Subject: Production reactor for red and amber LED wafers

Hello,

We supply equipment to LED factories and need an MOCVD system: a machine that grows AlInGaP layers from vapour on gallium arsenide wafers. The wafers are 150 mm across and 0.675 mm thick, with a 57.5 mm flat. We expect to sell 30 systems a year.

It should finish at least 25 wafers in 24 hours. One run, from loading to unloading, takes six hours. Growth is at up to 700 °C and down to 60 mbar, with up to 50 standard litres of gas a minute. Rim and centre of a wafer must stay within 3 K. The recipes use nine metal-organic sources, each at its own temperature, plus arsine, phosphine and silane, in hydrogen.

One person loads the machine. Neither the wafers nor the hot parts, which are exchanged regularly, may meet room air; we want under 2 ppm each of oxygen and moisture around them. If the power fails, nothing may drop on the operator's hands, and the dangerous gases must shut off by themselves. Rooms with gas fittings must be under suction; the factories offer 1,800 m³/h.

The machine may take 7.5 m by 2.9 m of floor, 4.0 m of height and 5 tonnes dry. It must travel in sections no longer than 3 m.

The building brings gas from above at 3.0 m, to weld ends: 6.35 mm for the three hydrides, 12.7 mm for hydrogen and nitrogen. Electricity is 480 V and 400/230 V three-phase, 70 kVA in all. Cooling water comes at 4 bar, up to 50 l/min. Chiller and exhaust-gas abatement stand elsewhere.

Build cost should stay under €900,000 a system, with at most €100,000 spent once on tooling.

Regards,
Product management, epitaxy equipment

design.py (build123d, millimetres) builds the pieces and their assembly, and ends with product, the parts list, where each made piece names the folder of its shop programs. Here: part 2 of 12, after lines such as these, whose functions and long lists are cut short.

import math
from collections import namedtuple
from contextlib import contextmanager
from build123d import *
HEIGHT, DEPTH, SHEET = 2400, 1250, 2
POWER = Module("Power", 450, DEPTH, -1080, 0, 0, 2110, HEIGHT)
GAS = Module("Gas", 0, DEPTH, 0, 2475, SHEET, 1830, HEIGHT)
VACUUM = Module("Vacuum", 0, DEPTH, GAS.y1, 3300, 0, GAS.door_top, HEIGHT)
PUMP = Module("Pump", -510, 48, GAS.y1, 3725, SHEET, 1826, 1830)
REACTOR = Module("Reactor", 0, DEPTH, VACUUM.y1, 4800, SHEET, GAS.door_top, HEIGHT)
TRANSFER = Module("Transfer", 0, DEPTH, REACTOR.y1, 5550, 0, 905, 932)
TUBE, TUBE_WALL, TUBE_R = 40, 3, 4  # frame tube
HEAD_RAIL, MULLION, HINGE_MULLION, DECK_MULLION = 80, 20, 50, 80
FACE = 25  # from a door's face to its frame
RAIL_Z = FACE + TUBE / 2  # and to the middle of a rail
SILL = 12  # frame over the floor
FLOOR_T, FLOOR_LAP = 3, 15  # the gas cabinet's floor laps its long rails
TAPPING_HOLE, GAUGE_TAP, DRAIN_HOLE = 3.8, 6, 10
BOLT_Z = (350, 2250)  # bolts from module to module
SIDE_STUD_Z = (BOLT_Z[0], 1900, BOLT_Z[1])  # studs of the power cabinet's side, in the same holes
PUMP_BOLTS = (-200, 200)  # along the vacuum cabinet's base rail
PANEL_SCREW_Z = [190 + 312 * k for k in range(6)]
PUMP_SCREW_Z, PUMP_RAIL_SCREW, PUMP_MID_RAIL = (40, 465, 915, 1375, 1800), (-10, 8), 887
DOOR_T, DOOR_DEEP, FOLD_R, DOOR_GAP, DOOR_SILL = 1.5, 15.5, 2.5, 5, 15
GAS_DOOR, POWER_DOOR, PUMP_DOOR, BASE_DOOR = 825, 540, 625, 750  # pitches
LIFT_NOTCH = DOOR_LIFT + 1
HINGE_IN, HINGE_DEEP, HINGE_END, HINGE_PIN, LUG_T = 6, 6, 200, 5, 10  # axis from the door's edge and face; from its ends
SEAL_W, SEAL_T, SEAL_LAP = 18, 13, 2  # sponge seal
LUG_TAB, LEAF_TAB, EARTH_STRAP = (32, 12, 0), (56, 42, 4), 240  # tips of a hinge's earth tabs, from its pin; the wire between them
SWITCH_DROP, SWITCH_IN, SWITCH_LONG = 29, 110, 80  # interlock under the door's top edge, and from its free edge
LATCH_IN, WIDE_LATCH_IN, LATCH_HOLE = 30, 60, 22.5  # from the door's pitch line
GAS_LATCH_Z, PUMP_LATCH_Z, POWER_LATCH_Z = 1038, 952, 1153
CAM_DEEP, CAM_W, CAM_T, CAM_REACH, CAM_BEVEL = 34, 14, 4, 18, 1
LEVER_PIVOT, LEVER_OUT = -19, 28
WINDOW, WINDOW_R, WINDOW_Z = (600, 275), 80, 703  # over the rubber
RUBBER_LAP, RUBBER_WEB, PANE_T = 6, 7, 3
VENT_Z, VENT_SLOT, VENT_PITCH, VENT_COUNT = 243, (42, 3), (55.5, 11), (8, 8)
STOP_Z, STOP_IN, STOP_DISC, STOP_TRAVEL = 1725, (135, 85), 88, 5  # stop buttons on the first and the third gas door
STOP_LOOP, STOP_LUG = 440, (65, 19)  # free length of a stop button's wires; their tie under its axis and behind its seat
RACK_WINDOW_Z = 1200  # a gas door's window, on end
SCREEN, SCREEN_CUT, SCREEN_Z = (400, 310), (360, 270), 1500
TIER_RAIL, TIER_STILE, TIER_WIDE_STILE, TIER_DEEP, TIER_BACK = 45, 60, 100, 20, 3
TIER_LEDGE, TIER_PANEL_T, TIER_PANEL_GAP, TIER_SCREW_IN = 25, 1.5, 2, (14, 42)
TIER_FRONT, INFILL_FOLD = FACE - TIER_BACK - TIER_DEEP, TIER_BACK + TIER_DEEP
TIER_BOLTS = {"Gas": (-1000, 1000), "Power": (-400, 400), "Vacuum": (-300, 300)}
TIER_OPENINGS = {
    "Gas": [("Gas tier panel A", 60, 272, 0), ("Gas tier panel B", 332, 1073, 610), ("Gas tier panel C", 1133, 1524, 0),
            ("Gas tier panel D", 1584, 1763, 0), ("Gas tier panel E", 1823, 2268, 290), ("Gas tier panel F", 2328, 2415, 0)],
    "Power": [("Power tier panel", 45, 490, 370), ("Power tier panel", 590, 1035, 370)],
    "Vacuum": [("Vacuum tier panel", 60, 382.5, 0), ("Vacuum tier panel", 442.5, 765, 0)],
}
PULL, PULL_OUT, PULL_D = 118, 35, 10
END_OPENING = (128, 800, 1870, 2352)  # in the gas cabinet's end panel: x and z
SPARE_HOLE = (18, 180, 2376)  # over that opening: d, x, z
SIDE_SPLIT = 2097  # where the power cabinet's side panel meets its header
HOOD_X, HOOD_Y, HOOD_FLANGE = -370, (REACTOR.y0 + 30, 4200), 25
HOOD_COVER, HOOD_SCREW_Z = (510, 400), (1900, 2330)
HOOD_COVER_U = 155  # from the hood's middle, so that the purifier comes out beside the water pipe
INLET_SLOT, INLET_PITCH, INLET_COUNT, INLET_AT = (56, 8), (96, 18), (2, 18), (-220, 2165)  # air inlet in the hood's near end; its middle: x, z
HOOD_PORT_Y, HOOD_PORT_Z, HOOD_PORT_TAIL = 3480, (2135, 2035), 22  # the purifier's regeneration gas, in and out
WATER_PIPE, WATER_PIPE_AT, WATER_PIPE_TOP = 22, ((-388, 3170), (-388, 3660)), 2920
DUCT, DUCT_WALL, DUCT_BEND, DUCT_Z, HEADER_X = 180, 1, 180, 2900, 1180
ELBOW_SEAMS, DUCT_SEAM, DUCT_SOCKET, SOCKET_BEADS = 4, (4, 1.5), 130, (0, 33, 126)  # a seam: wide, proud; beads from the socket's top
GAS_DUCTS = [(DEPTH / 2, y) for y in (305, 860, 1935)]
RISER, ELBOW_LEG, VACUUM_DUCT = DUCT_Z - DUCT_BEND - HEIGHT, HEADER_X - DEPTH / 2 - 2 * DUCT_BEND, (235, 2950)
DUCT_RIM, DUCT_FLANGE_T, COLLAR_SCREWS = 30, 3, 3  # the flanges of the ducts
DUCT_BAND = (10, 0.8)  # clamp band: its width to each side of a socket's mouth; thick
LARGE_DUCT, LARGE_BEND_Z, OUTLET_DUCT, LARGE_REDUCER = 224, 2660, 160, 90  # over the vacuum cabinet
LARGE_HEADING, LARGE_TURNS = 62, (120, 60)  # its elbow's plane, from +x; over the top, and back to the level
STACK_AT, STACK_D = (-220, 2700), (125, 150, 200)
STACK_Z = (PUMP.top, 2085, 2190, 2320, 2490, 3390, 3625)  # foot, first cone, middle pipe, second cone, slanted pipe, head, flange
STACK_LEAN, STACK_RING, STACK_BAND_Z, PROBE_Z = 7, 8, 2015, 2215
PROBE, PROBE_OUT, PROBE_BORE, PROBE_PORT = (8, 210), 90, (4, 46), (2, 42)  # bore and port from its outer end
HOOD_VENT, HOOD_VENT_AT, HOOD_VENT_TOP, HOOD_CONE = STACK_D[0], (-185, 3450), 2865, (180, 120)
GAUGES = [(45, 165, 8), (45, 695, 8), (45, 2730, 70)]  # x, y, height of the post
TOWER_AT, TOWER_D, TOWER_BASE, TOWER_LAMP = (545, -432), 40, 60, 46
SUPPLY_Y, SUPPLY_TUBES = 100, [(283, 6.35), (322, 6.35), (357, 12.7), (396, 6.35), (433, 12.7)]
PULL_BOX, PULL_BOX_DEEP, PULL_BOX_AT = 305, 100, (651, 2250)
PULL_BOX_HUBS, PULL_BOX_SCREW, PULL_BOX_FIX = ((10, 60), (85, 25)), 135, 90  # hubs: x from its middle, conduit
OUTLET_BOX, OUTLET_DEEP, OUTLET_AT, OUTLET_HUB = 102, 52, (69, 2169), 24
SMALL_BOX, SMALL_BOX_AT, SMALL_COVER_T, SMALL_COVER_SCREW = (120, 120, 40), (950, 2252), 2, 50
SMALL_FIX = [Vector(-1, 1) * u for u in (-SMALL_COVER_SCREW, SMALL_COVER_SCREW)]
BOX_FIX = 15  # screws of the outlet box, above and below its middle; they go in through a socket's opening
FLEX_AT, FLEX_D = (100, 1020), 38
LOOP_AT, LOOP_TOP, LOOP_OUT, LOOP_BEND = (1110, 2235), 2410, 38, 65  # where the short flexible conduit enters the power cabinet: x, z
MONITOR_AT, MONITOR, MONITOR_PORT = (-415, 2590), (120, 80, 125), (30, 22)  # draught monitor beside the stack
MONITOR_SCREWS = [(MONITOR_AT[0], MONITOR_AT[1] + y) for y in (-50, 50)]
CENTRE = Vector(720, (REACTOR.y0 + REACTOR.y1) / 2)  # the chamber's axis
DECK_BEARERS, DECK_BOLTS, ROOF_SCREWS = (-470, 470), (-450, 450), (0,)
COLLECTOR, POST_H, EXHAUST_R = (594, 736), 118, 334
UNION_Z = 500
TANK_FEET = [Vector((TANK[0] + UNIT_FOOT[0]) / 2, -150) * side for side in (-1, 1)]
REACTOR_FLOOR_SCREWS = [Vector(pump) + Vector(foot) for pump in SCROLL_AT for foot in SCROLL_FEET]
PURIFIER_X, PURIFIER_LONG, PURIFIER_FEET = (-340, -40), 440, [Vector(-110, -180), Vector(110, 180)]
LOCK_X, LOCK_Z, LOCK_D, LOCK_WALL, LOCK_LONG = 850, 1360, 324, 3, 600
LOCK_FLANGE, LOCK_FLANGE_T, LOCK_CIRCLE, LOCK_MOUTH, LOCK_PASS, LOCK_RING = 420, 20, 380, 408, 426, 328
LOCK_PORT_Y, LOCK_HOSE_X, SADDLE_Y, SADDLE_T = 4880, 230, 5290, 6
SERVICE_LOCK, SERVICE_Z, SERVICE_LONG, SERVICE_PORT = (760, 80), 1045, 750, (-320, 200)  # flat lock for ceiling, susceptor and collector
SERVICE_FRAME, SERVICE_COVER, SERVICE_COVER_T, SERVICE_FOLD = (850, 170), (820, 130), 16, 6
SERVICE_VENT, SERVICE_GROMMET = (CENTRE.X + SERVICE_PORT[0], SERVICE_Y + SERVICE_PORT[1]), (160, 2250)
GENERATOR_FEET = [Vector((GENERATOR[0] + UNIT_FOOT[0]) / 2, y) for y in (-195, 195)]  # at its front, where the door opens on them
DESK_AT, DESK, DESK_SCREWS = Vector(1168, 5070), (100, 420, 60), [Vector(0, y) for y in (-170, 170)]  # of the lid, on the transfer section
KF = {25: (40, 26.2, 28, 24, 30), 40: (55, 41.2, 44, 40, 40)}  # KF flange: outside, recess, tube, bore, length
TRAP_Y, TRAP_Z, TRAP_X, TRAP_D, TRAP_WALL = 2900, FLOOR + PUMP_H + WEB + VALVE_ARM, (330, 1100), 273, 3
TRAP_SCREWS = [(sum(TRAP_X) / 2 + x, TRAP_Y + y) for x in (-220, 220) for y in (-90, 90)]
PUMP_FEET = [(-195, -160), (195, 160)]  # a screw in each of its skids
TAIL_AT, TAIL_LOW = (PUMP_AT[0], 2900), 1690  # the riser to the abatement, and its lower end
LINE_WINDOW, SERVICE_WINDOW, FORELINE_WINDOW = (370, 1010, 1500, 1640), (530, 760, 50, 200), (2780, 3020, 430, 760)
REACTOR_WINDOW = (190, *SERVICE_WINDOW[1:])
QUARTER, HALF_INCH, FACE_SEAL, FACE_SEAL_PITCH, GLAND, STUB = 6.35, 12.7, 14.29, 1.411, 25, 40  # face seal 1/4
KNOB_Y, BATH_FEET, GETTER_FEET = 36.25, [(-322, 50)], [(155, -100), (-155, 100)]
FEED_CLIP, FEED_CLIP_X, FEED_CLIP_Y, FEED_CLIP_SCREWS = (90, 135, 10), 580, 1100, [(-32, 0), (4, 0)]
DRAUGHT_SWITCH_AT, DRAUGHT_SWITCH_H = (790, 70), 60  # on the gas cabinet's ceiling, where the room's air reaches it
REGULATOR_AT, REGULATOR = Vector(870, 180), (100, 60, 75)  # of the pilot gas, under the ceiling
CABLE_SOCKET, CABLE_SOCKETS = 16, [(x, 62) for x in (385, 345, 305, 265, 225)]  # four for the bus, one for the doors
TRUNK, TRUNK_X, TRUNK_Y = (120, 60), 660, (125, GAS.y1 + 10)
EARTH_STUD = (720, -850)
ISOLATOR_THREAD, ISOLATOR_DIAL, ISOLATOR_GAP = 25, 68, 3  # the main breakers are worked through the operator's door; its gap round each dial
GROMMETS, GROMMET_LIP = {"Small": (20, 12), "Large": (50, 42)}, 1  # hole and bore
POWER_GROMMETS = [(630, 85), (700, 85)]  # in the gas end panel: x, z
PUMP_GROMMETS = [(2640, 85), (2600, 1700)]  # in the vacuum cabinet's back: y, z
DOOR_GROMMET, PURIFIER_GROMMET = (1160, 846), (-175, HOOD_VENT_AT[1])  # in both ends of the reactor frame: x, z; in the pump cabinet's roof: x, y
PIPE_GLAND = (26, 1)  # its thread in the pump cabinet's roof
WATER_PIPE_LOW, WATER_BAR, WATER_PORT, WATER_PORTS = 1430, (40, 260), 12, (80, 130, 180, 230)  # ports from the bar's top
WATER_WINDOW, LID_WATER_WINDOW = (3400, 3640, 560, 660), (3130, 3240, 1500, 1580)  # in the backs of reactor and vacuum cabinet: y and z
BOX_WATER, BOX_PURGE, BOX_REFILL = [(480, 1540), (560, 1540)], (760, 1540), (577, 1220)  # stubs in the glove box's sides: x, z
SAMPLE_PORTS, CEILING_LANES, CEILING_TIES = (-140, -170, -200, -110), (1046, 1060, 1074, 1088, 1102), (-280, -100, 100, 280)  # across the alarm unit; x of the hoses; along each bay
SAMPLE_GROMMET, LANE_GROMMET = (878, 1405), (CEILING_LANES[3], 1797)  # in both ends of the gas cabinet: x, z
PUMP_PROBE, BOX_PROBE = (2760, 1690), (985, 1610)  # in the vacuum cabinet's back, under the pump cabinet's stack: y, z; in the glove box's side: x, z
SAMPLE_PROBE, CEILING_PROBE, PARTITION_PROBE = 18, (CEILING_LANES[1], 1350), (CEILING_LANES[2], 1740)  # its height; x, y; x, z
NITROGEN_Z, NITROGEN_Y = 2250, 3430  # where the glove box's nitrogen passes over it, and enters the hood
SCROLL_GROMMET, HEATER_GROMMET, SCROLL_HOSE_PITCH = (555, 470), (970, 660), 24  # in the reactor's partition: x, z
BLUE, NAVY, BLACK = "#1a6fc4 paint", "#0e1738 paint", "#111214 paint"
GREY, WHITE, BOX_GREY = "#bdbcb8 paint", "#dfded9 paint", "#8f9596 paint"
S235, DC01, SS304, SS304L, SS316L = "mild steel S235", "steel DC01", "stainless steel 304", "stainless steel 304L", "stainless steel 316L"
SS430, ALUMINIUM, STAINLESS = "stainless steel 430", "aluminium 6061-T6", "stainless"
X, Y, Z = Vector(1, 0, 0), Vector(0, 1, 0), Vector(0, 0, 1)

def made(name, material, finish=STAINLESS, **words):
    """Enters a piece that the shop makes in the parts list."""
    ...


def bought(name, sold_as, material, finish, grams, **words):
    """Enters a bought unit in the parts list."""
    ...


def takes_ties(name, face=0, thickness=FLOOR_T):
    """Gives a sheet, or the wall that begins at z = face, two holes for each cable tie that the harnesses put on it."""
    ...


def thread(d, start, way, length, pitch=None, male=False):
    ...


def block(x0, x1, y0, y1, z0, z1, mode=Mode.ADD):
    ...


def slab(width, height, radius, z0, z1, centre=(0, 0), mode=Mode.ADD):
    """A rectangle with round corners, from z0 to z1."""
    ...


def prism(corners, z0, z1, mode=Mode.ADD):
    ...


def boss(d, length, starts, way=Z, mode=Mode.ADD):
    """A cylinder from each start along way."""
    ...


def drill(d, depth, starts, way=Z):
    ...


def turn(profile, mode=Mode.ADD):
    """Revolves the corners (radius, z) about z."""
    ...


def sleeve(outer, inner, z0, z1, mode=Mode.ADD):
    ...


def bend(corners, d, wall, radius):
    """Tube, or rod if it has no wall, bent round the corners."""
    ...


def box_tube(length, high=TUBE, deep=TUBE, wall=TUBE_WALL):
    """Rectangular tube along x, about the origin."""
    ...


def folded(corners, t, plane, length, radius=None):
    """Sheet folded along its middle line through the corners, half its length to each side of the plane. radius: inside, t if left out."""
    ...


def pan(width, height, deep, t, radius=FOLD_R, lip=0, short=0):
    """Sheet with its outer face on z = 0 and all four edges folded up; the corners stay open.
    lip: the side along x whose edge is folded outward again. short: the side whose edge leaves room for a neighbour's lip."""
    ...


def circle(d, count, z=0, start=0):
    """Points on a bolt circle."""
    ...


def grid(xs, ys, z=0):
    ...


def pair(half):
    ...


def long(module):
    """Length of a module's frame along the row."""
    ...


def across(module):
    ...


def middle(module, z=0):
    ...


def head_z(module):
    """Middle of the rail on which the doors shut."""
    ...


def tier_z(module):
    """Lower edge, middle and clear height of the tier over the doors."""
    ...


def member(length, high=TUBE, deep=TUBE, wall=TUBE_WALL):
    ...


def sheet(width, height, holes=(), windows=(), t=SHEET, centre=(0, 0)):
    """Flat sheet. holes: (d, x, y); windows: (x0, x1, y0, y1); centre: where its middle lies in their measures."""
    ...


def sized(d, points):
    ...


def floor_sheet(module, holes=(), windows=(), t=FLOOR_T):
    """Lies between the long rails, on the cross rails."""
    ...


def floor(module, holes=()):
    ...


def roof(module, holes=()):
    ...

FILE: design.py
def end_sheet(module, holes=(), windows=(), low=SILL, high=None):
    """Closes the end of a frame: x across the row, y up."""
    high = high or module.top
    return sheet(across(module), high - low, holes, windows, centre=(middle(module).X, (low + high) / 2))


def post_x(module):
    return (module.x0 + RAIL_Z, module.x1 - RAIL_Z)


def post_y(module):
    return (module.y0 + module.inset + TUBE / 2, module.y1 - module.inset - TUBE / 2)


def supply_holes():
    return [(d + 0.4, x, SUPPLY_Y) for x, d in SUPPLY_TUBES]


def gauge_taps(gauges):
    return [(GAUGE_TAP, x, y) for x, y, _ in gauges]


def collar_screws(d, centre=(0, 0)):
    return [Vector(centre) + point for point in circle(d + 1.2 * DUCT_RIM, COLLAR_SCREWS, start=30)]


def duct_holes(d, *centres):
    return sized(d - 6, centres) + [hole for centre in centres for hole in sized(TAPPING_HOLE, collar_screws(d, centre))]


def foot_screws(piece, points):
    return [spot(PLACES[piece][0], point) for point in points]


def grommet_holes(size, *points):
    return sized(GROMMETS[size][0], points)


def service_window(margin):
    """Round the frame of the service lock."""
    return [centre + side for centre, size in zip((CENTRE.X, SERVICE_Z), SERVICE_FRAME) for side in pair(size / 2 + margin)]


@made("Power floor", DC01, NAVY)
@takes_ties("Power floor")
def make_power_floor():
    return floor(POWER, [(5, *EARTH_STUD)])


@made("Gas floor", DC01, NAVY)
@takes_ties("Gas floor")
def make_gas_floor():  # the uprights drain through it when the frame is washed for coating
    screws = sized(5, [spot(where, point) for where in PLACES["Bath"] for point in BATH_FEET])
    screws += sized(6, [spot(where, point) for where in PLACES["Getter purifier"] for point in GETTER_FEET])
    blank = floor(GAS, screws + sized(DRAIN_HOLE, [where.position for where in PLACES["Gas upright"]]))
    with BuildPart() as plate:
        add(blank)
        for x in pair(across(GAS) / 2 - TUBE):  # these edges lie on the long rails, and are welded to them
            slab(2 * FLOOR_LAP, long(GAS) - 2 * TUBE - 1, 0, 0, FLOOR_T, (x, 0))
        for piece, wide in (("Gas mullion", MULLION), ("Hinge mullion", HINGE_MULLION)):
            for where in PLACES[piece]:
                slab(TUBE + 1, wide + 1, 0, 0, FLOOR_T, tuple(where.position - middle(GAS))[:2], Mode.SUBTRACT)
    return plate.part


@made("Vacuum floor", DC01, NAVY)
@takes_ties("Vacuum floor")
def make_vacuum_floor():
    return floor(VACUUM, sized(6, TRAP_SCREWS))


@made("Pump floor", DC01, BLACK)
def make_pump_floor():
    return floor(PUMP, sized(6, [spot(PLACES["Process pump"][0], point) for point in PUMP_FEET]))


@made("Reactor floor", DC01, NAVY)
@takes_ties("Reactor floor")
def make_reactor_floor():
    return floor(REACTOR, sized(5, REACTOR_FLOOR_SCREWS) + sized(6, foot_screws("Capacitor box", TANK_FEET)))


@made("Transfer floor", DC01, NAVY)
def make_transfer_floor():
    return floor(TRANSFER, sized(6, foot_screws("Generator", GENERATOR_FEET)))


@made("Gas ceiling", DC01, NAVY)
@takes_ties("Gas ceiling")
def make_gas_ceiling():  # hand holes reach the tier's lower bolts
    hands = [middle(GAS) + point for point in grid(pair(across(GAS) / 2 - TUBE - 55), TIER_BOLTS["Gas"])]
    extracts = [middle(GAS) + point for point in grid(pair(350), (-650, 0, 650))]
    holes = supply_holes() + sized(125, extracts) + sized(CABLE_SOCKET, [*CABLE_SOCKETS, CEILING_PROBE, DRAUGHT_SWITCH_AT]) + sized(5.5, [REGULATOR_AT + point for point in REGULATOR_SCREWS])
    holes += sized(5.5, [Vector(FEED_CLIP_X, FEED_CLIP_Y) + Vector(point) for point in FEED_CLIP_SCREWS])
    return floor_sheet(GAS, holes, [(x - 48, x + 48, y - 40, y + 40) for x, y, _ in hands], SHEET)


@made("Power roof", DC01, NAVY)
def make_power_roof():
    return roof(POWER, [(22.5, *TOWER_AT)])


@made("Gas roof", DC01, NAVY)
def make_gas_roof():
    return roof(GAS, duct_holes(DUCT, *GAS_DUCTS) + supply_holes() + gauge_taps(GAUGES[:2]) + [(22.5, *FLEX_AT)])


@made("Vacuum roof", DC01, NAVY)
def make_vacuum_roof():
    return roof(VACUUM, duct_holes(LARGE_DUCT, VACUUM_DUCT) + gauge_taps(GAUGES[2:]))


@made("Pump roof", DC01, BLACK)
def make_pump_roof():
    return roof(PUMP, [*duct_holes(STACK_D[0], STACK_AT), (KF[25][2], *TAIL_AT), *sized(PIPE_GLAND[0], WATER_PIPE_AT), *sized(6.6, foot_screws("Box purifier", PURIFIER_FEET[:1])),
                       *sized(TAPPING_HOLE, MONITOR_SCREWS), (30, *MONITOR_AT), *grommet_holes("Small", PURIFIER_GROMMET)])


@made("Reactor roof", DC01, NAVY)
def make_reactor_roof():
    return roof(REACTOR, sized(5.5, grid(post_x(REACTOR), [middle(REACTOR).Y + u for u in ROOF_SCREWS])))


@made("Transfer roof", SS304)
def make_transfer_roof():
    return roof(TRANSFER, sized(70, [(LOCK_HOSE_X, LOCK_PORT_Y)]) + sized(30, [SERVICE_VENT, DESK_AT]) + sized(5.5, [DESK_AT + point for point in DESK_SCREWS]))


@made("Gas end panel", DC01, NAVY)
def make_gas_end_panel():
    return end_sheet(GAS, sized(5.5, grid(post_x(GAS)[:1], PANEL_SCREW_Z)) + sized(9, grid(post_x(GAS)[1:], BOLT_Z))
                     + [(TAPPING_HOLE, OUTLET_AT[0] + OUTLET_HUB, OUTLET_AT[1] + z) for z in pair(BOX_FIX)] + [SPARE_HOLE] + grommet_holes("Large", *POWER_GROMMETS, SAMPLE_GROMMET), [END_OPENING])


@made("Gas partition", DC01, NAVY)
@takes_ties("Gas partition")
def make_gas_partition():
    trunk = (TRUNK_X - TRUNK[0] / 2 - 1, TRUNK_X + TRUNK[0] / 2 + 1, CEILING - 1, CEILING + TRUNK[1] + 1)
    return end_sheet(GAS, sized(9, grid(post_x(GAS), BOLT_Z)) + grommet_holes("Large", LANE_GROMMET) + [(CABLE_SOCKET, *PARTITION_PROBE)], [LINE_WINDOW, SERVICE_WINDOW, trunk])


@made("Reactor partition", DC01, NAVY)
@takes_ties("Reactor partition")
def make_reactor_partition():
    return end_sheet(REACTOR, sized(9, grid(post_x(REACTOR), BOLT_Z)) + [(QUARTER + 0.4, CENTRE.X, UNION_Z)]
                     + [(110, CENTRE.X + x, TRAP_Z) for x in pair(EXHAUST_R)] + grommet_holes("Large", SCROLL_GROMMET)
                     + grommet_holes("Small", DOOR_GROMMET, HEATER_GROMMET, (CEILING_LANES[0], NITROGEN_Z)), [LINE_WINDOW, REACTOR_WINDOW])


@made("Reactor end panel", DC01, NAVY)
@takes_ties("Reactor end panel")
def make_reactor_end_panel():
    return end_sheet(REACTOR, sized(9, grid(post_x(REACTOR), BOLT_Z[:1])) + [(LOCK_PASS, LOCK_X, LOCK_Z), (30, *BOX_REFILL)]
                     + grommet_holes("Small", DOOR_GROMMET, SERVICE_GROMMET), [REACTOR_WINDOW, service_window(12)])


@made("Transfer end panel", DC01, NAVY)
def make_transfer_end_panel():  # folded round the corner, so that it closes the service side too
    half = across(TRANSFER) / 2
    with BuildPart() as panel:
        folded([(half, SHEET / 2), (-half - SHEET / 2, SHEET / 2), (-half - SHEET / 2, SHEET + long(TRANSFER))], SHEET, Plane.XZ, TRANSFER.top - SILL, FOLD_R)
    return panel.part


@made("Power side panel", DC01, BLUE)
def make_power_side_panel():
    return end_sheet(POWER, sized(5, grid(post_x(POWER), SIDE_STUD_Z[:2])), high=SIDE_SPLIT - 2)


@made("Power side header", DC01, NAVY)
def make_power_side_header():
    boxes = [(PULL_BOX_AT[0] + x, PULL_BOX_AT[1]) for x in pair(PULL_BOX_FIX)] + [Vector(SMALL_BOX_AT) + point for point in SMALL_FIX]
    return end_sheet(POWER, sized(5, grid(post_x(POWER), SIDE_STUD_Z[2:])) + sized(TAPPING_HOLE, boxes)
                     + [(90, *PULL_BOX_AT), (20, *SMALL_BOX_AT), (20.5, *LOOP_AT)], low=SIDE_SPLIT + 2)


@made("Pump side panel", DC01, BLACK)
def make_pump_side_panel():
    return end_sheet(PUMP, sized(5.5, pump_panel_screws()))


def pump_panel_screws():
    x, z = middle(PUMP).X + PUMP_RAIL_SCREW[0], PUMP_RAIL_SCREW[1]
    return grid(post_x(PUMP)[:1], PUMP_SCREW_Z) + grid([x], (PUMP_SCREW_Z[0], PUMP_MID_RAIL + z, PUMP_SCREW_Z[-1]))


def back_sheet(module, high, holes=(), windows=()):
    """Closes the service side of a frame: x along the row, y up."""
    return sheet(long(module), high - SILL, holes, windows, centre=(middle(module).Y, (SILL + high) / 2))


@made("Vacuum back", DC01, NAVY)
@takes_ties("Vacuum back")
def make_vacuum_back():
    holes = [(9, middle(VACUUM).Y + u, SILL + TUBE / 2) for u in PUMP_BOLTS] + grommet_holes("Large", *PUMP_GROMMETS) + [(CABLE_SOCKET, *PUMP_PROBE)]
    return back_sheet(VACUUM, VACUUM.door_top, holes, [FORELINE_WINDOW, LID_WATER_WINDOW])


@made("Reactor back", DC01, NAVY)
def make_reactor_back():
    return back_sheet(REACTOR, HEIGHT, sized(TAPPING_HOLE, hood_screws()), [(HOOD_Y[0] + 80, HOOD_Y[1] - 80, *HOOD_SCREW_Z), WATER_WINDOW])


def hood_screws():
    return grid((HOOD_Y[0] + 0.6 * HOOD_FLANGE, HOOD_Y[1] - 0.6 * HOOD_FLANGE), HOOD_SCREW_Z)


def hood_cover_screws():
    return grid([HOOD_COVER_U + u for u in pair(HOOD_COVER[0] / 2 - 12)], pair(HOOD_COVER[1] / 2 - 12))


HOOD = (HOOD_Y[1] - HOOD_Y[0], HEIGHT - PUMP.top - 2 * SHEET, FACE - SHEET - HOOD_X)  # along the row, high between its plates, deep
HOOD_MIDDLE = Vector(sum(HOOD_Y) / 2, (HEIGHT + PUMP.top) / 2)


@made("Hood wall", SS304)
def make_hood_wall():
    half, near, far = (HOOD[0] - SHEET) / 2, SHEET / 2, HOOD[2] - SHEET / 2
    lip = HOOD[0] / 2 - HOOD_FLANGE
    with BuildPart() as wall:
        folded([(-lip, far), (-half, far), (-half, near), (half, near), (half, far), (lip, far)], SHEET, Plane.XZ, HOOD[1])
        slab(HOOD_COVER[0] - 50, HOOD_COVER[1] - 50, 10, 0, SHEET, (HOOD_COVER_U, 0), Mode.SUBTRACT)
        drill(TAPPING_HOLE, SHEET, hood_cover_screws())
        drill(5.5, SHEET, [point - HOOD_MIDDLE + Z * (HOOD[2] - SHEET) for point in hood_screws()])
        drill(CABLE_SOCKET, SHEET, [point - HOOD_MIDDLE for point in grid([HOOD_PORT_Y], HOOD_PORT_Z)])
        with BuildSketch(Plane((-HOOD[0] / 2, INLET_AT[1] - HOOD_MIDDLE.Y, INLET_AT[0] - HOOD_X), Z, -X)), GridLocations(*INLET_PITCH, *INLET_COUNT):
            Rectangle(*INLET_SLOT)  # the vent draws the purifier's cooling air through these
        extrude(amount=-SHEET, mode=Mode.SUBTRACT)
    return wall.part


@made("Hood plate", SS304)
def make_hood_plate():  # roof and floor; in the floor, the vent's hole passes the purifier's cable
    holes = [(HOOD_CONE[0] - 6, *HOOD_VENT_AT), *sized(6.6, foot_screws("Box purifier", PURIFIER_FEET))]
    return sheet(HOOD[2], HOOD[0], holes, centre=(HOOD_X + HOOD[2] / 2, HOOD_MIDDLE.X))


@bought("Regeneration valve", "bulkhead ball valve with lever and self-sealing quick coupling, thread M16, push-in fitting 6", "brass", "black plastic", 170,
        threads=[thread(CABLE_SOCKET, (0, 0, 0), -Z, 10, 0.75, male=True)])
def make_regeneration_valve():
    with BuildPart() as valve:
        turn([(2, -HOOD_PORT_TAIL), (6, -HOOD_PORT_TAIL), (6, -10), (CABLE_SOCKET / 2, -10), (CABLE_SOCKET / 2, 0), (19, 0), (19, 3), (13, 3), (13, 28), (8, 30), (8, 34),
              (11, 34), (11, 46), (9, 48), (5, 48), (5, 36), (2, 36)])
        boss(10, 12, [(0, 8, 16)], Y)
        block(-8, 62, 18, 25, 7, 25)
    return valve.part


@made("Hood cover", SS304)
def make_hood_cover():
    return sheet(*HOOD_COVER, sized(5.5, hood_cover_screws()), centre=(HOOD_COVER_U, 0))


# ---------------------------------------------------------------- pieces: doors
def door_size(pitch, module):
    return pitch - DOOR_GAP, module.door_top - DOOR_SILL


def door_middle(module):
    return (module.door_top + DOOR_SILL) / 2


def gas_door(latch_side=0, stop_in=0):
    """Pan with a window and an air inlet; the stop button stands on the side of the hinges."""
    mid = door_middle(GAS)
    with BuildPart() as door:
        pan(*door_size(GAS_DOOR, GAS), DOOR_DEEP, DOOR_T, lip=0 if latch_side else -1, short=max(latch_side, 0))
        with BuildSketch():
            with Locations((0, WINDOW_Z - mid)):
                RectangleRounded(WINDOW[0] - 2 * RUBBER_LAP, WINDOW[1] - 2 * RUBBER_LAP, WINDOW_R - RUBBER_LAP)
            with Locations((0, VENT_Z - mid)), GridLocations(*VENT_PITCH, *VENT_COUNT):
                Rectangle(*VENT_SLOT)
            if latch_side:
                with Locations((latch_side * (GAS_DOOR / 2 - LATCH_IN), GAS_LATCH_Z - mid), (-latch_side * (GAS_DOOR / 2 - stop_in), STOP_Z - mid)):
                    Circle(LATCH_HOLE / 2)
        extrude(amount=DOOR_T, mode=Mode.SUBTRACT)
    return door.part


def plain_door(pitch, module, latch=None, window=None, lip=0, short=0):
    """latch: (x, height over the floor); window: (width, height, radius, height of its middle over the floor)."""
    with BuildPart() as door:
        pan(*door_size(pitch, module), DOOR_DEEP, DOOR_T, lip=lip, short=short)
        if latch:
            drill(LATCH_HOLE, DOOR_T, [(latch[0], latch[1] - door_middle(module), 0)])
        if window:
            slab(*window[:3], 0, DOOR_T, (0, window[3] - door_middle(module)), Mode.SUBTRACT)
    return door.part


@made("First gas door", DC01, BLUE)
def make_first_gas_door():
    return gas_door(1, STOP_IN[0])


@made("Middle gas door", DC01, BLUE)
def make_middle_gas_door():
    return gas_door()


@made("Third gas door", DC01, BLUE)
def make_third_gas_door():
    return gas_door(-1, STOP_IN[1])


@made("Power lock door", DC01, BLUE)
def make_power_lock_door():
    return plain_door(POWER_DOOR, POWER, (POWER_DOOR / 2 - LATCH_IN, POWER_LATCH_Z), short=1)


@made("Power door", DC01, BLUE)
def make_power_door():
    return plain_door(POWER_DOOR, POWER, lip=-1)


@made("Rack door", DC01, BLUE)
def make_rack_door():
    window = (WINDOW[1] - 2 * RUBBER_LAP, WINDOW[0] - 2 * RUBBER_LAP, WINDOW_R - RUBBER_LAP, RACK_WINDOW_Z)
    return plain_door(POWER_DOOR, POWER, (POWER_DOOR / 2 - LATCH_IN, POWER_LATCH_Z), window, short=1)


SCREEN_SCREWS = grid(*[pair((outer + cut) / 4) for outer, cut in zip(SCREEN, SCREEN_CUT)])


@made("Screen door", DC01, BLUE)
def make_screen_door():
    with BuildPart() as door:
        add(plain_door(POWER_DOOR, POWER, window=(*SCREEN_CUT, 2, SCREEN_Z), lip=-1))
        drill(4.5, DOOR_T, [point + Y * (SCREEN_Z - door_middle(POWER)) for point in SCREEN_SCREWS])
        drill(ISOLATOR_DIAL + 2 * ISOLATOR_GAP, DOOR_T, [point - Vector(POWER_DOOR / 2, door_middle(POWER)) for point in ISOLATORS])
    return door.part


@made("Pump door", SS430)
def make_pump_door():
    return plain_door(PUMP_DOOR, PUMP, lip=1)


@made("Pump handle door", SS430)
def make_pump_handle_door():
    return plain_door(PUMP_DOOR, PUMP, (LATCH_IN - PUMP_DOOR / 2, PUMP_LATCH_Z), short=-1)


@made("Vacuum door", SS304)
def make_vacuum_door():
    with BuildPart() as door:
        add(plain_door(GAS_DOOR, VACUUM, (WIDE_LATCH_IN - GAS_DOOR / 2, GAS_LATCH_Z)))
        with BuildSketch():
            with Locations((0, VENT_Z - door_middle(VACUUM))), GridLocations(*VENT_PITCH, *VENT_COUNT):
                Rectangle(*VENT_SLOT)
        extrude(amount=DOOR_T, mode=Mode.SUBTRACT)
    return door.part


@made("Base door", DC01, BLUE)
def make_base_door():  # hung either way up
    return plain_door(BASE_DOOR, TRANSFER, (BASE_DOOR / 2 - WIDE_LATCH_IN, door_middle(TRANSFER)))


def door_seal(pitch, count, module):
    """One length, laid round each door of a row. The folded edge of the door sinks 3.5 into it, and by the hinges 5 as it swings."""
    width, height = (size + 2 * SEAL_LAP for size in door_size(pitch, module))
    with BuildPart() as seal:
        with BuildSketch():
            Rectangle((count - 1) * pitch + width, height)
            with GridLocations(pitch, 0, count, 1):
                Rectangle(width - 2 * SEAL_W, height - 2 * SEAL_W, mode=Mode.SUBTRACT)
        extrude(amount=-SEAL_T)
    return seal.part


@bought("Gas door seal", "self-adhesive soft sponge seal 18 x 13, 15.9 m", "foam", "black rubber", 240)
def make_gas_door_seal():
    return door_seal(GAS_DOOR, 3, GAS)


@bought("Front door seal", "self-adhesive soft sponge seal 18 x 13, 21.2 m", "foam", "black rubber", 320)
def make_front_door_seal():  # gas and vacuum cabinet, on the operator's side
    return door_seal(GAS_DOOR, 4, GAS)


@bought("Power door seal", "self-adhesive soft sponge seal 18 x 13, 10.5 m", "foam", "black rubber", 158)
def make_power_door_seal():
    return door_seal(POWER_DOOR, 2, POWER)


@bought("Pump door seal", "self-adhesive soft sponge seal 18 x 13, 9.7 m", "foam", "black rubber", 146)
def make_pump_door_seal():
    return door_seal(PUMP_DOOR, 2, PUMP)


@bought("Base door seal", "self-adhesive soft sponge seal 18 x 13, 9.75 m", "foam", "black rubber", 147)
def make_base_door_seal():
    return door_seal(BASE_DOOR, 3, TRANSFER)


HINGE = "concealed weld-on lift-off hinge with earth tabs, pin 5, 100 degrees, 40 kg a pair"


@bought("Hinge lug", HINGE, S235, NAVY, 25)
def make_hinge_lug():  # about the pin, which runs along z
    foot, arm = FACE - HINGE_DEEP, 2.7  # the open door's edge stops on the arm
    with BuildPart() as lug:
        prism([(0, -arm), (22, -arm), (26, 0), (26, foot), (16, foot), (16, arm), (0, arm)], -LUG_T / 2, LUG_T / 2)
        block(26, LUG_TAB[0], LUG_TAB[1] - 0.4, LUG_TAB[1] + 0.4, *pair(3.15))
        Cylinder(4.2, LUG_T)
        Cylinder(HINGE_PIN / 2, LUG_T, mode=Mode.SUBTRACT)
    return lug.part


def hinge_leaf(side):
    """About the pin, which points down; the leaf lies on the door's inner face."""
    face, (tip, y, z) = DOOR_T - HINGE_DEEP, LEAF_TAB
    with BuildPart() as leaf:
        block(-3, 3, 0, 50, face + 1, 4)
        block(side * 1.5, -side * 50, 0, 50, face, face + 2.5)
        boss(HINGE_PIN - 0.1, LUG_T, [(0, 0, 0)], -Y)
        block(-side * 49.2, -side * 50, y - 3.15, y + 3.15, face, z)
        block(-side * 49.2, -side * tip, y - 3.15, y + 3.15, z - 0.4, z + 0.4)
    return leaf.part


@bought("Left hinge leaf", HINGE, S235, "bare steel", 68)
def make_left_hinge_leaf():
    return hinge_leaf(1)


@bought("Right hinge leaf", HINGE, S235, "bare steel", 68)
def make_right_hinge_leaf():
    return hinge_leaf(-1)


def window_rubber(width, height):
    """H profile: the door in its outer groove, the pane in its inner one."""
    def ring(step, z0, z1, mode=Mode.ADD):
        slab(width - 2 * step, height - 2 * step, WINDOW_R - step, z0, z1, mode=mode)

    with BuildPart() as rubber:
        ring(0, -4, 0)
        ring(RUBBER_LAP, 0, DOOR_T)
        ring(0, DOOR_T, 6)
        ring(RUBBER_LAP + RUBBER_WEB, 0, PANE_T, Mode.SUBTRACT)
        ring(2 * RUBBER_LAP + RUBBER_WEB, -4, 6, Mode.SUBTRACT)
        fillet(rubber.edges().group_by(Axis.Z)[0], 3)
    return rubber.part


def window_pane(width, height):
    step = RUBBER_LAP + RUBBER_WEB
    with BuildPart() as pane:
        slab(width - 2 * step, height - 2 * step, WINDOW_R - step, 0, PANE_T)
    return pane.part


@bought("Window rubber", "glazing rubber H profile for 1.5 and 3, 1.6 m", "rubber EPDM", "black rubber", 290)
def make_window_rubber():
    return window_rubber(*WINDOW)


@made("Window pane", "PC", "smoked clear")
def make_window_pane():
    return window_pane(*WINDOW)


HANDLE, KEY_LOCK = "swing handle 160 x 32 with spring-out lever", "quarter-turn cabinet lock with plate 106 x 28"
BARREL = [thread(22, (0, 0, 0), Z, 14, 1.5, male=True)]
CAM_SEAT = [thread(6, (0, 0, CAM_DEEP), Z, 8, male=True)]


def latch_shaft(z0):
    turn([(0, z0), (5.95, z0), (5.95, CAM_DEEP), (3, CAM_DEEP), (3, CAM_DEEP + 8), (0, CAM_DEEP + 8)])


@bought("Handle plate", HANDLE, "PA6-GF30", "black plastic", 90, threads=BARREL)
def make_handle_plate():
    with BuildPart() as plate:
        slab(32, 160, 13, -12, 0, (0, -57))
        chamfer(plate.edges().group_by(Axis.Z)[0], 2)
        boss(22, 14, [(0, 0, 0)])
        drill(12, 26, [(0, 0, -12)])
        drill(18, 3, [(0, -112, -12)])  # key cylinder
    return plate.part


@bought("Handle shaft", HANDLE, "zinc", "black plastic", 45, threads=CAM_SEAT)
def make_handle_shaft():
    with BuildPart() as shaft:
        latch_shaft(LEVER_PIVOT)
        boss(13.6, 12.4, [(-6.2, 0, LEVER_PIVOT)], X)
        boss(4.9, 24, [(-12, 0, LEVER_PIVOT)], X)
    return shaft.part


@bought("Handle lever", HANDLE, "PA6-GF30", "black plastic", 45)
def make_handle_lever():
    with BuildPart() as lever:
        slab(24, 138, 6, -6.5, 6.5, (0, -66))
        chamfer(lever.edges().group_by(Axis.Z)[0], 3)
        boss(13.4, 24, [(-12, 0, 0)], X)
        block(-6.3, 6.3, -9, 9, -8, 8, Mode.SUBTRACT)
        drill(5, 24, [(-12, 0, 0)], X)
    return lever.part


@bought("Lock plate", KEY_LOCK, "zinc", "#c8cbbd plastic", 80, threads=BARREL)
def make_lock_plate():
    with BuildPart() as plate:
        slab(28, 106, 3, -8, 0, (0, 15))
        chamfer(plate.edges().group_by(Axis.Z)[0], 1.5)
        boss(22, 14, [(0, 0, 0)])
        drill(12, 22, [(0, 0, -8)])
        drill(16.2, 6, [(0, 0, -8)])
    return plate.part


@bought("Lock insert", KEY_LOCK, "zinc", "black plastic", 35, threads=CAM_SEAT)
def make_lock_insert():
    with BuildPart() as insert:
        latch_shaft(-2)
        boss(16, 5, [(0, 0, -7)])
        block(-1.5, 1.5, -6, 6, -7, -4, Mode.SUBTRACT)
    return insert.part


@bought("Panel nut", "panel nut M22 x 1.5", "zinc steel", "zinc steel", 9, threads=[thread(22, (0, 0, 0), Z, 5, 1.5)])
def make_panel_nut():
    with BuildPart() as nut:
        with BuildSketch():
            RegularPolygon(13.5, 6, major_radius=False)
            Circle(11, mode=Mode.SUBTRACT)
        extrude(amount=5)
    return nut.part

@bought("Latch cam", "latch cam, reach 18, with serrated lock nut M6", "zinc steel", "zinc steel", 11, threads=[thread(6, (0, 0, 0), Z, 8)])
def make_latch_cam():
    with BuildPart() as cam:
        slab(CAM_REACH + CAM_W / 2, CAM_W, 6.5, 0, CAM_T, ((CAM_REACH - CAM_W / 2) / 2, 0))
        chamfer(cam.edges().group_by(Axis.Z)[0], CAM_BEVEL)  # leads it onto the keeper
        boss(11, 8, [(0, 0, 0)])
        drill(6, 8, [(0, 0, 0)])
    return cam.part


@bought("Door switch", "inductive safety door switch M12, 24 V, two outputs", "brass", "chrome", 60, threads=[thread(12, (0, 0, FACE), Z, 43, 1, male=True)])
def make_door_switch():
    with BuildPart() as switch:
        turn([(0, 4), (9, 4), (9, FACE), (6, FACE), (6, 68), (5, 68), (5, SWITCH_LONG), (0, SWITCH_LONG)])
    return switch.part


STOP = "latching emergency stop mushroom 40 with screw-on contact block and tie lug, 2 NC"


@made("Stop disc", "aluminium 5052-H32", "#e8d820 paint")
def make_stop_disc():
    with BuildPart() as disc:
        sleeve(STOP_DISC, LATCH_HOLE, 0, 1)
    return disc.part


@bought("Stop body", STOP, "PA6", "chrome", 14, threads=[thread(22, (0, 0, -0.5), -Z, 12.5, 1.5, male=True)])
def make_stop_body():
    with BuildPart() as body:
        turn([(0, -13), (11, -13), (11, 0), (14.75, 0), (14.75, 10), (13.75, 11), (9.15, 11), (9.15, 5), (0, 5)])
    return body.part


@bought("Stop head", STOP, "PA6", "red plastic", 14)
def make_stop_head():
    with BuildPart() as head:
        turn([(0, 10), (9, 10), (9, 20), (20, 20), (20, 39), (0, 39)])
        fillet(head.edges().group_by(Axis.Z)[-1], 9.5)
    return head.part


@bought("Stop contacts", STOP, "PA6", "grey plastic", 32, threads=[thread(22, (0, 0, -2.5), -Z, 6, 1.5)])
def make_stop_contacts():
    with BuildPart() as contacts:
        sleeve(29, 22, -14, -DOOR_T - 1)
        slab(29.5, 29.5, 2, -19, -14)
        slab(20, 38, 0, -47, -19)
        drop, deep = STOP_LUG  # the lug for the cable tie, with a head that keeps it on
        block(-4, 4, 0, drop + 8, -deep, 3 - deep)
        block(-7, 7, drop + 4, drop + 8, -deep, 3 - deep)
    return contacts.part


@bought("Touch panel", "touch panel 15 inch, powered over Ethernet, 25 W", "aluminium and glass", "#25272b plastic", 3600, threads=[thread(4, point, -Z, 8) for point in SCREEN_SCREWS])
def make_touch_panel():
    with BuildPart() as panel:
        slab(*SCREEN, 8, -10, 0)
        slab(305, 229, 0, -10, -9, mode=Mode.SUBTRACT)
        slab(SCREEN_CUT[0] - 1, SCREEN_CUT[1] - 1, 2, 0, 55)
        drill(4, 8, SCREEN_SCREWS, -Z)
    return panel.part


# ---------------------------------------------------------------- pieces: the tier over the doors
def end_stile(module):
    return TIER_RAIL if module is POWER else TIER_STILE


def tier_rail(module):
    with BuildPart() as tube:
        box_tube(module.y1 - module.y0 - 2 * end_stile(module), TIER_RAIL, TIER_DEEP, 2)
        drill(7, 2, grid(TIER_BOLTS[module.name], [0], TIER_DEEP / 2), -Z)  # room for the tips of the bolts
    return tube.part


def tier_bolts(module):
    return grid(TIER_BOLTS[module.name], pair((tier_z(module)[2] + TIER_RAIL) / 2))


def tier_panel_screws(module, width):
    xs = pair(width / 2 - TIER_SCREW_IN[0]) if width > 200 else [width / 2 - TIER_SCREW_IN[0]]
    return grid(xs, pair(tier_z(module)[2] / 2 - TIER_SCREW_IN[1]))


def tier_back(module, openings):
    """Plate behind the rails and stiles; round each opening it leaves a tapped ledge for the panel."""
    length, clear = module.y1 - module.y0, tier_z(module)[2]
    holes, windows = sized(5, tier_bolts(module)), []
    for _, start, end, _ in openings:
        holes += sized(5, [point + X * (start + end - length) / 2 for point in tier_panel_screws(module, end - start)])
        windows.append((start + TIER_LEDGE - length / 2, end - TIER_LEDGE - length / 2, *pair(clear / 2 - TIER_LEDGE)))
    return sheet(length, clear + 2 * TIER_RAIL, holes, windows, TIER_BACK)


def tier_infill(module):
    """Closes the tier on the operator's side; it is welded to the frame and coated with it."""
    return sheet(long(module), HEIGHT - tier_z(module)[0])


def tier_panel(module, number):
    _, start, end, pulls = TIER_OPENINGS[module.name][number]
    holes = tier_panel_screws(module, end - start) + (grid(pair(pulls / 2), pair(PULL / 2)) if pulls else [])
    return sheet(end - start - 2 * TIER_PANEL_GAP, tier_z(module)[2] - 2 * TIER_PANEL_GAP, sized(5.5, holes), t=TIER_PANEL_T)


@made("Gas tier rail", S235, GREY)
def make_gas_tier_rail():
    return tier_rail(GAS)


@made("Gas tier ledge", DC01, GREY)
def make_gas_tier_ledge():
    return tier_back(GAS, TIER_OPENINGS["Gas"])


@made("Gas tier infill", DC01, NAVY)
def make_gas_tier_infill():  # operator's side
    return tier_infill(GAS)


@made("Power tier rail", S235, GREY)
def make_power_tier_rail():
    return tier_rail(POWER)


@made("Power tier ledge", DC01, GREY)
def make_power_tier_ledge():
    return tier_back(POWER, TIER_OPENINGS["Power"])


@made("Power tier infill", DC01, NAVY)
def make_power_tier_infill():  # operator's side; its ends are folded out as far as the other tiers, and leave the doors room to lift off
    half, high = (POWER.y1 - POWER.y0 - SHEET) / 2, HEIGHT - tier_z(POWER)[0]
    with BuildPart() as panel:
        folded([(-half, INFILL_FOLD), (-half, SHEET / 2), (half, SHEET / 2), (half, INFILL_FOLD)], SHEET, Plane.XZ, high, FOLD_R)
        for x in pair(half + SHEET / 2):
            slab(2 * (FOLD_R + SHEET), 2 * LIFT_NOTCH, 0, 0, INFILL_FOLD, (x, -high / 2), Mode.SUBTRACT)
    return panel.part


@made("Vacuum tier rail", S235, GREY)
def make_vacuum_tier_rail():
    return tier_rail(VACUUM)


@made("Vacuum tier ledge", DC01, GREY)
def make_vacuum_tier_ledge():
    return tier_back(VACUUM, TIER_OPENINGS["Vacuum"])


@made("Vacuum tier infill", DC01, NAVY)
def make_vacuum_tier_infill():  # operator's side
    return tier_infill(VACUUM)


@made("Reactor tier infill", DC01, NAVY)
def make_reactor_tier_infill():  # operator's side
    return tier_infill(REACTOR)


@made("Gas tier panel A", DC01, WHITE)
def make_gas_tier_panel_a():
    return tier_panel(GAS, 0)


@made("Gas tier panel B", DC01, WHITE)
def make_gas_tier_panel_b():
    return tier_panel(GAS, 1)


@made("Gas tier panel C", DC01, WHITE)
def make_gas_tier_panel_c():
    return tier_panel(GAS, 2)


@made("Gas tier panel D", DC01, WHITE)
def make_gas_tier_panel_d():
    return tier_panel(GAS, 3)


@made("Gas tier panel E", DC01, WHITE)
def make_gas_tier_panel_e():
    return tier_panel(GAS, 4)


@made("Gas tier panel F", DC01, WHITE)
def make_gas_tier_panel_f():
    return tier_panel(GAS, 5)


@made("Power tier panel", DC01, WHITE)
def make_power_tier_panel():
    return tier_panel(POWER, 0)


@made("Vacuum tier panel", SS304)
def make_vacuum_tier_panel():
    return tier_panel(VACUUM, 0)


@made("Tier stile", S235, GREY)
def make_tier_stile():
    return member(tier_z(GAS)[2], TIER_STILE, TIER_DEEP, 2)


@made("Tier end stile", S235, GREY)
def make_tier_end_stile():
    return member(tier_z(GAS)[2] + 2 * TIER_RAIL, TIER_STILE, TIER_DEEP, 2)


@made("Power tier stile", S235, GREY)
def make_power_tier_stile():
    return member(tier_z(POWER)[2], TIER_WIDE_STILE, TIER_DEEP, 2)


@made("Power tier end stile", S235, GREY)
def make_power_tier_end_stile():
    return member(tier_z(POWER)[2] + 2 * TIER_RAIL, TIER_RAIL, TIER_DEEP, 2)


@made("Pull", SS304)
def make_pull():
    with BuildPart() as pull:
        bend([(0, -PULL / 2, 0), (0, -PULL / 2, -PULL_OUT), (0, PULL / 2, -PULL_OUT), (0, PULL / 2, 0)], PULL_D, 0, 15)
        drill(5, 12, grid([0], pair(PULL / 2)), -Z)
    return pull.part


# ---------------------------------------------------------------- pieces: ducts, conduits and fittings on the roofs
def pipe(d, wall, length):
    with BuildPart() as tube:
        sleeve(d, d - 2 * wall, 0, length)
    return tube.part


CEILING = head_z(GAS) + HEAD_RAIL / 2  # top of the gas cabinet's inner ceiling
HEADER_Y = [y for _, y in GAS_DUCTS]


@made("Second header", SS304)
def make_second_header():
    return pipe(DUCT, DUCT_WALL, HEADER_Y[2] - HEADER_Y[1] - 2 * DUCT_BEND)


def socket_sizes(d):
    """Of an elbow's socket: bore, outside, and over its beads."""
    bore = d + 0.6
    return bore, bore + 2 * DUCT_WALL, bore + 2 * (DUCT_WALL + DUCT_SEAM[1])


def elbow_end(radius, angle):
    return Pos(X * radius) * Rot(0, angle, 0) * Pos(-X * radius)


def seamed_elbow(d, radius, angle, count, socket=True, leg=0):
    """Enters along +z and turns toward +x, with count seams; then it runs on straight for leg."""
    step, (wide, proud), (bore, outside, beads) = angle / count, DUCT_SEAM, socket_sizes(d)
    mitre = 1 / math.cos(math.radians(step / 2))
    spokes = [(-X).rotate(Axis.Y, step * (k + 0.5)) for k in range(count)]
    seams = [Plane((X + spoke * mitre) * radius, spoke, Y.cross(spoke)) for spoke in spokes]
    with BuildPart() as elbow:
        with BuildLine() as path:
            Polyline((0, 0, 0), *[seam.origin for seam in seams], spot(elbow_end(radius, angle), Z * leg))
        with BuildSketch():
            Circle(d / 2)
        sweep(path=path.wire(), transition=Transition.RIGHT)
        with BuildSketch(*[seam.offset(-wide / 2) for seam in seams]):
            Ellipse(d / 2 * mitre + proud, d / 2 + proud)
        extrude(amount=wide)
        with BuildSketch():
            Circle(d / 2 - DUCT_WALL)
        sweep(path=path.wire(), transition=Transition.RIGHT, mode=Mode.SUBTRACT)
        if socket:
            sleeve(outside, d - DUCT_WALL, 0, DUCT_WALL)
            sleeve(outside, bore, -DUCT_SOCKET, 0)
            for drop in SOCKET_BEADS:
                sleeve(beads, bore, -drop - wide, -drop)
    return elbow.part


def roof_collar(d):
    """The flange at a duct's foot. It is bedded in duct sealant, and screwed to the coated roof."""
    sleeve(d + 2 * DUCT_RIM, d - 2 * DUCT_WALL, 0, DUCT_FLANGE_T)
    drill(5.5, DUCT_FLANGE_T, collar_screws(d))


def duct_flange(d, plane):
    """The building's extraction bolts on here."""
    with BuildSketch(plane) as ring:
        Circle(d / 2 + DUCT_RIM)
        Circle(d / 2 - DUCT_WALL, mode=Mode.SUBTRACT)
        with PolarLocations(d / 2 + DUCT_RIM - 13, 8):
            Circle(4.5, mode=Mode.SUBTRACT)
    extrude(ring.sketch, DUCT_FLANGE_T, dir=plane.z_dir)


def duct_riser(d, high):
    """The elbow's socket slips over it, and the band is drawn round the socket's last bead."""
    (wide, thick), bead, mouth = DUCT_BAND, socket_sizes(d)[2] / 2, high - DUCT_SOCKET
    with BuildPart() as riser:
        sleeve(d, d - 2 * DUCT_WALL, 0, high)
        roof_collar(d)
        sleeve(2 * (bead + thick), d - 2 * DUCT_WALL, mouth - wide, mouth)
        sleeve(2 * (bead + thick), 2 * bead, mouth, mouth + wide)
        block(-11, 11, bead + thick / 2, bead + 12, mouth - wide + 2, mouth + wide - 2)
        boss(8, 24, [(0, bead + 7, mouth)], X)
    return riser.part


@bought("Duct riser", "stainless flanged duct spigot 180, 320 long, with lined clamp band", SS304, STAINLESS, 2050)
def make_duct_riser():
    return duct_riser(DUCT, RISER)


@bought("Large riser", "stainless flanged duct spigot 224, 260 long, with lined clamp band", SS304, STAINLESS, 2200)
def make_large_riser():
    return duct_riser(LARGE_DUCT, LARGE_BEND_Z - HEIGHT)


@bought("Duct elbow", "stainless duct elbow 180, 90 degrees, five seamed segments, one beaded socket and one long leg", SS304, STAINLESS, 2900)
def make_duct_elbow():
    return seamed_elbow(DUCT, DUCT_BEND, 90, ELBOW_SEAMS, leg=ELBOW_LEG)


@bought("Large elbow", "stainless duct elbow 224, 120 degrees, five seamed segments, one beaded socket", SS304, STAINLESS, 3600)
def make_large_elbow():
    return seamed_elbow(LARGE_DUCT, LARGE_DUCT, LARGE_TURNS[0], ELBOW_SEAMS)


# On the large elbow's end, turned so that the bend's outlet lies level.
LARGE_BEND_SEAT = elbow_end(LARGE_DUCT, LARGE_TURNS[0]) * Rot(0, 0, -math.degrees(math.acos(1 / math.prod(math.tan(math.radians(angle)) for angle in LARGE_TURNS))))


@bought("Large bend", "stainless reducing duct elbow 224 to 160, 60 degrees, three seamed segments, flanged outlet", SS304, STAINLESS, 2200)
def make_large_bend():  # the reducer's straight side lies on top
    end = elbow_end(LARGE_DUCT, LARGE_TURNS[1])
    mouth = Plane(end.position, heading(LARGE_BEND_SEAT.inverse(), Z), heading(end, Z))
    neck = Plane(mouth.location * Pos((LARGE_DUCT - OUTLET_DUCT) / 2, 0, LARGE_REDUCER / 2))
    segments = seamed_elbow(LARGE_DUCT, LARGE_DUCT, LARGE_TURNS[1], ELBOW_SEAMS // 2, socket=False)
    with BuildPart() as elbow:
        for wall, mode in ((0, Mode.ADD), (DUCT_WALL, Mode.SUBTRACT)):
            for d, plane in ((LARGE_DUCT, mouth), (OUTLET_DUCT, neck)):
                with BuildSketch(plane):
                    Circle(d / 2 - wall)
            loft(ruled=True, mode=mode)
            boss(OUTLET_DUCT - 2 * wall, LARGE_REDUCER / 2, [neck.origin], neck.z_dir, mode)
        duct_flange(OUTLET_DUCT, neck.offset(LARGE_REDUCER / 2))
        add(segments)
    return elbow.part


@bought("Duct tee", "stainless duct tee 180", SS304, STAINLESS, 1900)
def make_duct_tee():  # runs along y, its branch along -x
    with BuildPart() as tee:
        boss(DUCT, 2 * DUCT_BEND, [(0, -DUCT_BEND, 0)], Y)
        boss(DUCT + 6, DUCT + 60, [(0, -DUCT / 2 - 30, 0)], Y)
        boss(DUCT, DUCT_BEND, [(0, 0, 0)], -X)
        drill(DUCT - 2 * DUCT_WALL, 2 * DUCT_BEND, [(0, -DUCT_BEND, 0)], Y)
        drill(DUCT + 4, DUCT + 58, [(0, -DUCT / 2 - 29, 0)], Y)
        drill(DUCT - 2 * DUCT_WALL, DUCT_BEND, [(0, 0, 0)], -X)
    return tee.part


def reducer(start, end, z0, z1):
    """From one diameter to another, with a short straight end."""
    outside = [(start / 2, z0), (end / 2, z1 - 20), (end / 2, z1)]
    turn(outside + [(r - DUCT_WALL, z) for r, z in outside[::-1]])


def duct_ring(d, z):
    sleeve(d + 2 * STACK_RING, d - 2 * DUCT_WALL, z, z + DUCT_FLANGE_T)


@bought("Stack foot", "stainless flanged duct spigot 125 with stiffening ring and reducer to 150", SS304, STAINLESS, 1570)
def make_stack_foot():
    _, neck, top = (z - PUMP.top for z in STACK_Z[:3])
    with BuildPart() as foot:
        sleeve(STACK_D[0], STACK_D[0] - 2 * DUCT_WALL, 0, neck)
        reducer(*STACK_D[:2], neck, top)
        duct_ring(STACK_D[0], STACK_BAND_Z - PUMP.top)
        roof_collar(STACK_D[0])
    return foot.part


@made("Stack middle", SS304)
def make_stack_middle():
    with BuildPart() as tube:
        sleeve(STACK_D[1], STACK_D[1] - 2 * DUCT_WALL, 0, STACK_Z[3] - STACK_Z[2])
        drill(PROBE[0] + 0.2, STACK_D[1], [(-STACK_D[1] / 2, 0, PROBE_Z - STACK_Z[2])], X)
    return tube.part


@made("Draught probe", SS304)
def make_draught_probe():
    with BuildPart() as probe:
        boss(*PROBE, [-Z * PROBE_OUT])
        drill(*PROBE_BORE, [-Z * PROBE_OUT])
        drill(PROBE_PORT[0], PROBE[0], [Z * (PROBE_PORT[1] - PROBE_OUT)], X)
    return probe.part


@bought("Upper stack cone", "stainless duct reducer 200 to 150", SS304, STAINLESS, 750)
def make_upper_stack_cone():
    with BuildPart() as cone:
        reducer(*STACK_D[1:], 0, STACK_Z[4] - STACK_Z[3])
    return cone.part


@made("Stack pipe", SS304)
def make_stack_pipe():  # mitred at both ends, so that it leans
    length = (STACK_Z[5] - STACK_Z[4]) / math.cos(math.radians(STACK_LEAN))
    level = Z.rotate(Axis.Y, -STACK_LEAN)
    with BuildPart() as tube:
        sleeve(STACK_D[2], STACK_D[2] - 2 * DUCT_WALL, -20, length + 20)
        split(bisect_by=Plane((0, 0, 0), z_dir=level), keep=Keep.TOP)
        split(bisect_by=Plane((0, 0, length), z_dir=level), keep=Keep.BOTTOM)
    return tube.part


@bought("Stack head", "stainless flanged duct end 200, 235 long", SS304, STAINLESS, 1680)
def make_stack_head():
    high = STACK_Z[6] - STACK_Z[5]
    with BuildPart() as head:
        sleeve(STACK_D[2], STACK_D[2] - 2 * DUCT_WALL, 0, high)
        duct_flange(STACK_D[2], Plane.XY.offset(high))
    return head.part


@bought("Hood vent", "stainless conical duct take-off 180 to 125, 465 long, with a rim for a clamp ring", SS304, STAINLESS, 1580)
def make_hood_vent():
    (foot, cone), high = HOOD_CONE, HOOD_VENT_TOP - HEIGHT
    with BuildPart() as vent:
        reducer(foot, HOOD_VENT, 0, cone)
        sleeve(HOOD_VENT, HOOD_VENT - 2 * DUCT_WALL, cone, high)
        duct_ring(HOOD_VENT, high - DUCT_FLANGE_T)
    return vent.part


@made("Water pipe", SS304)
def make_water_pipe():
    rise = WATER_PIPE_TOP - PUMP.top
    with BuildPart() as tube:
        bend([(0, 0, WATER_PIPE_LOW - PUMP.top), (0, 0, rise), (-130, 0, rise)], WATER_PIPE, 1.5, 55)
    return tube.part
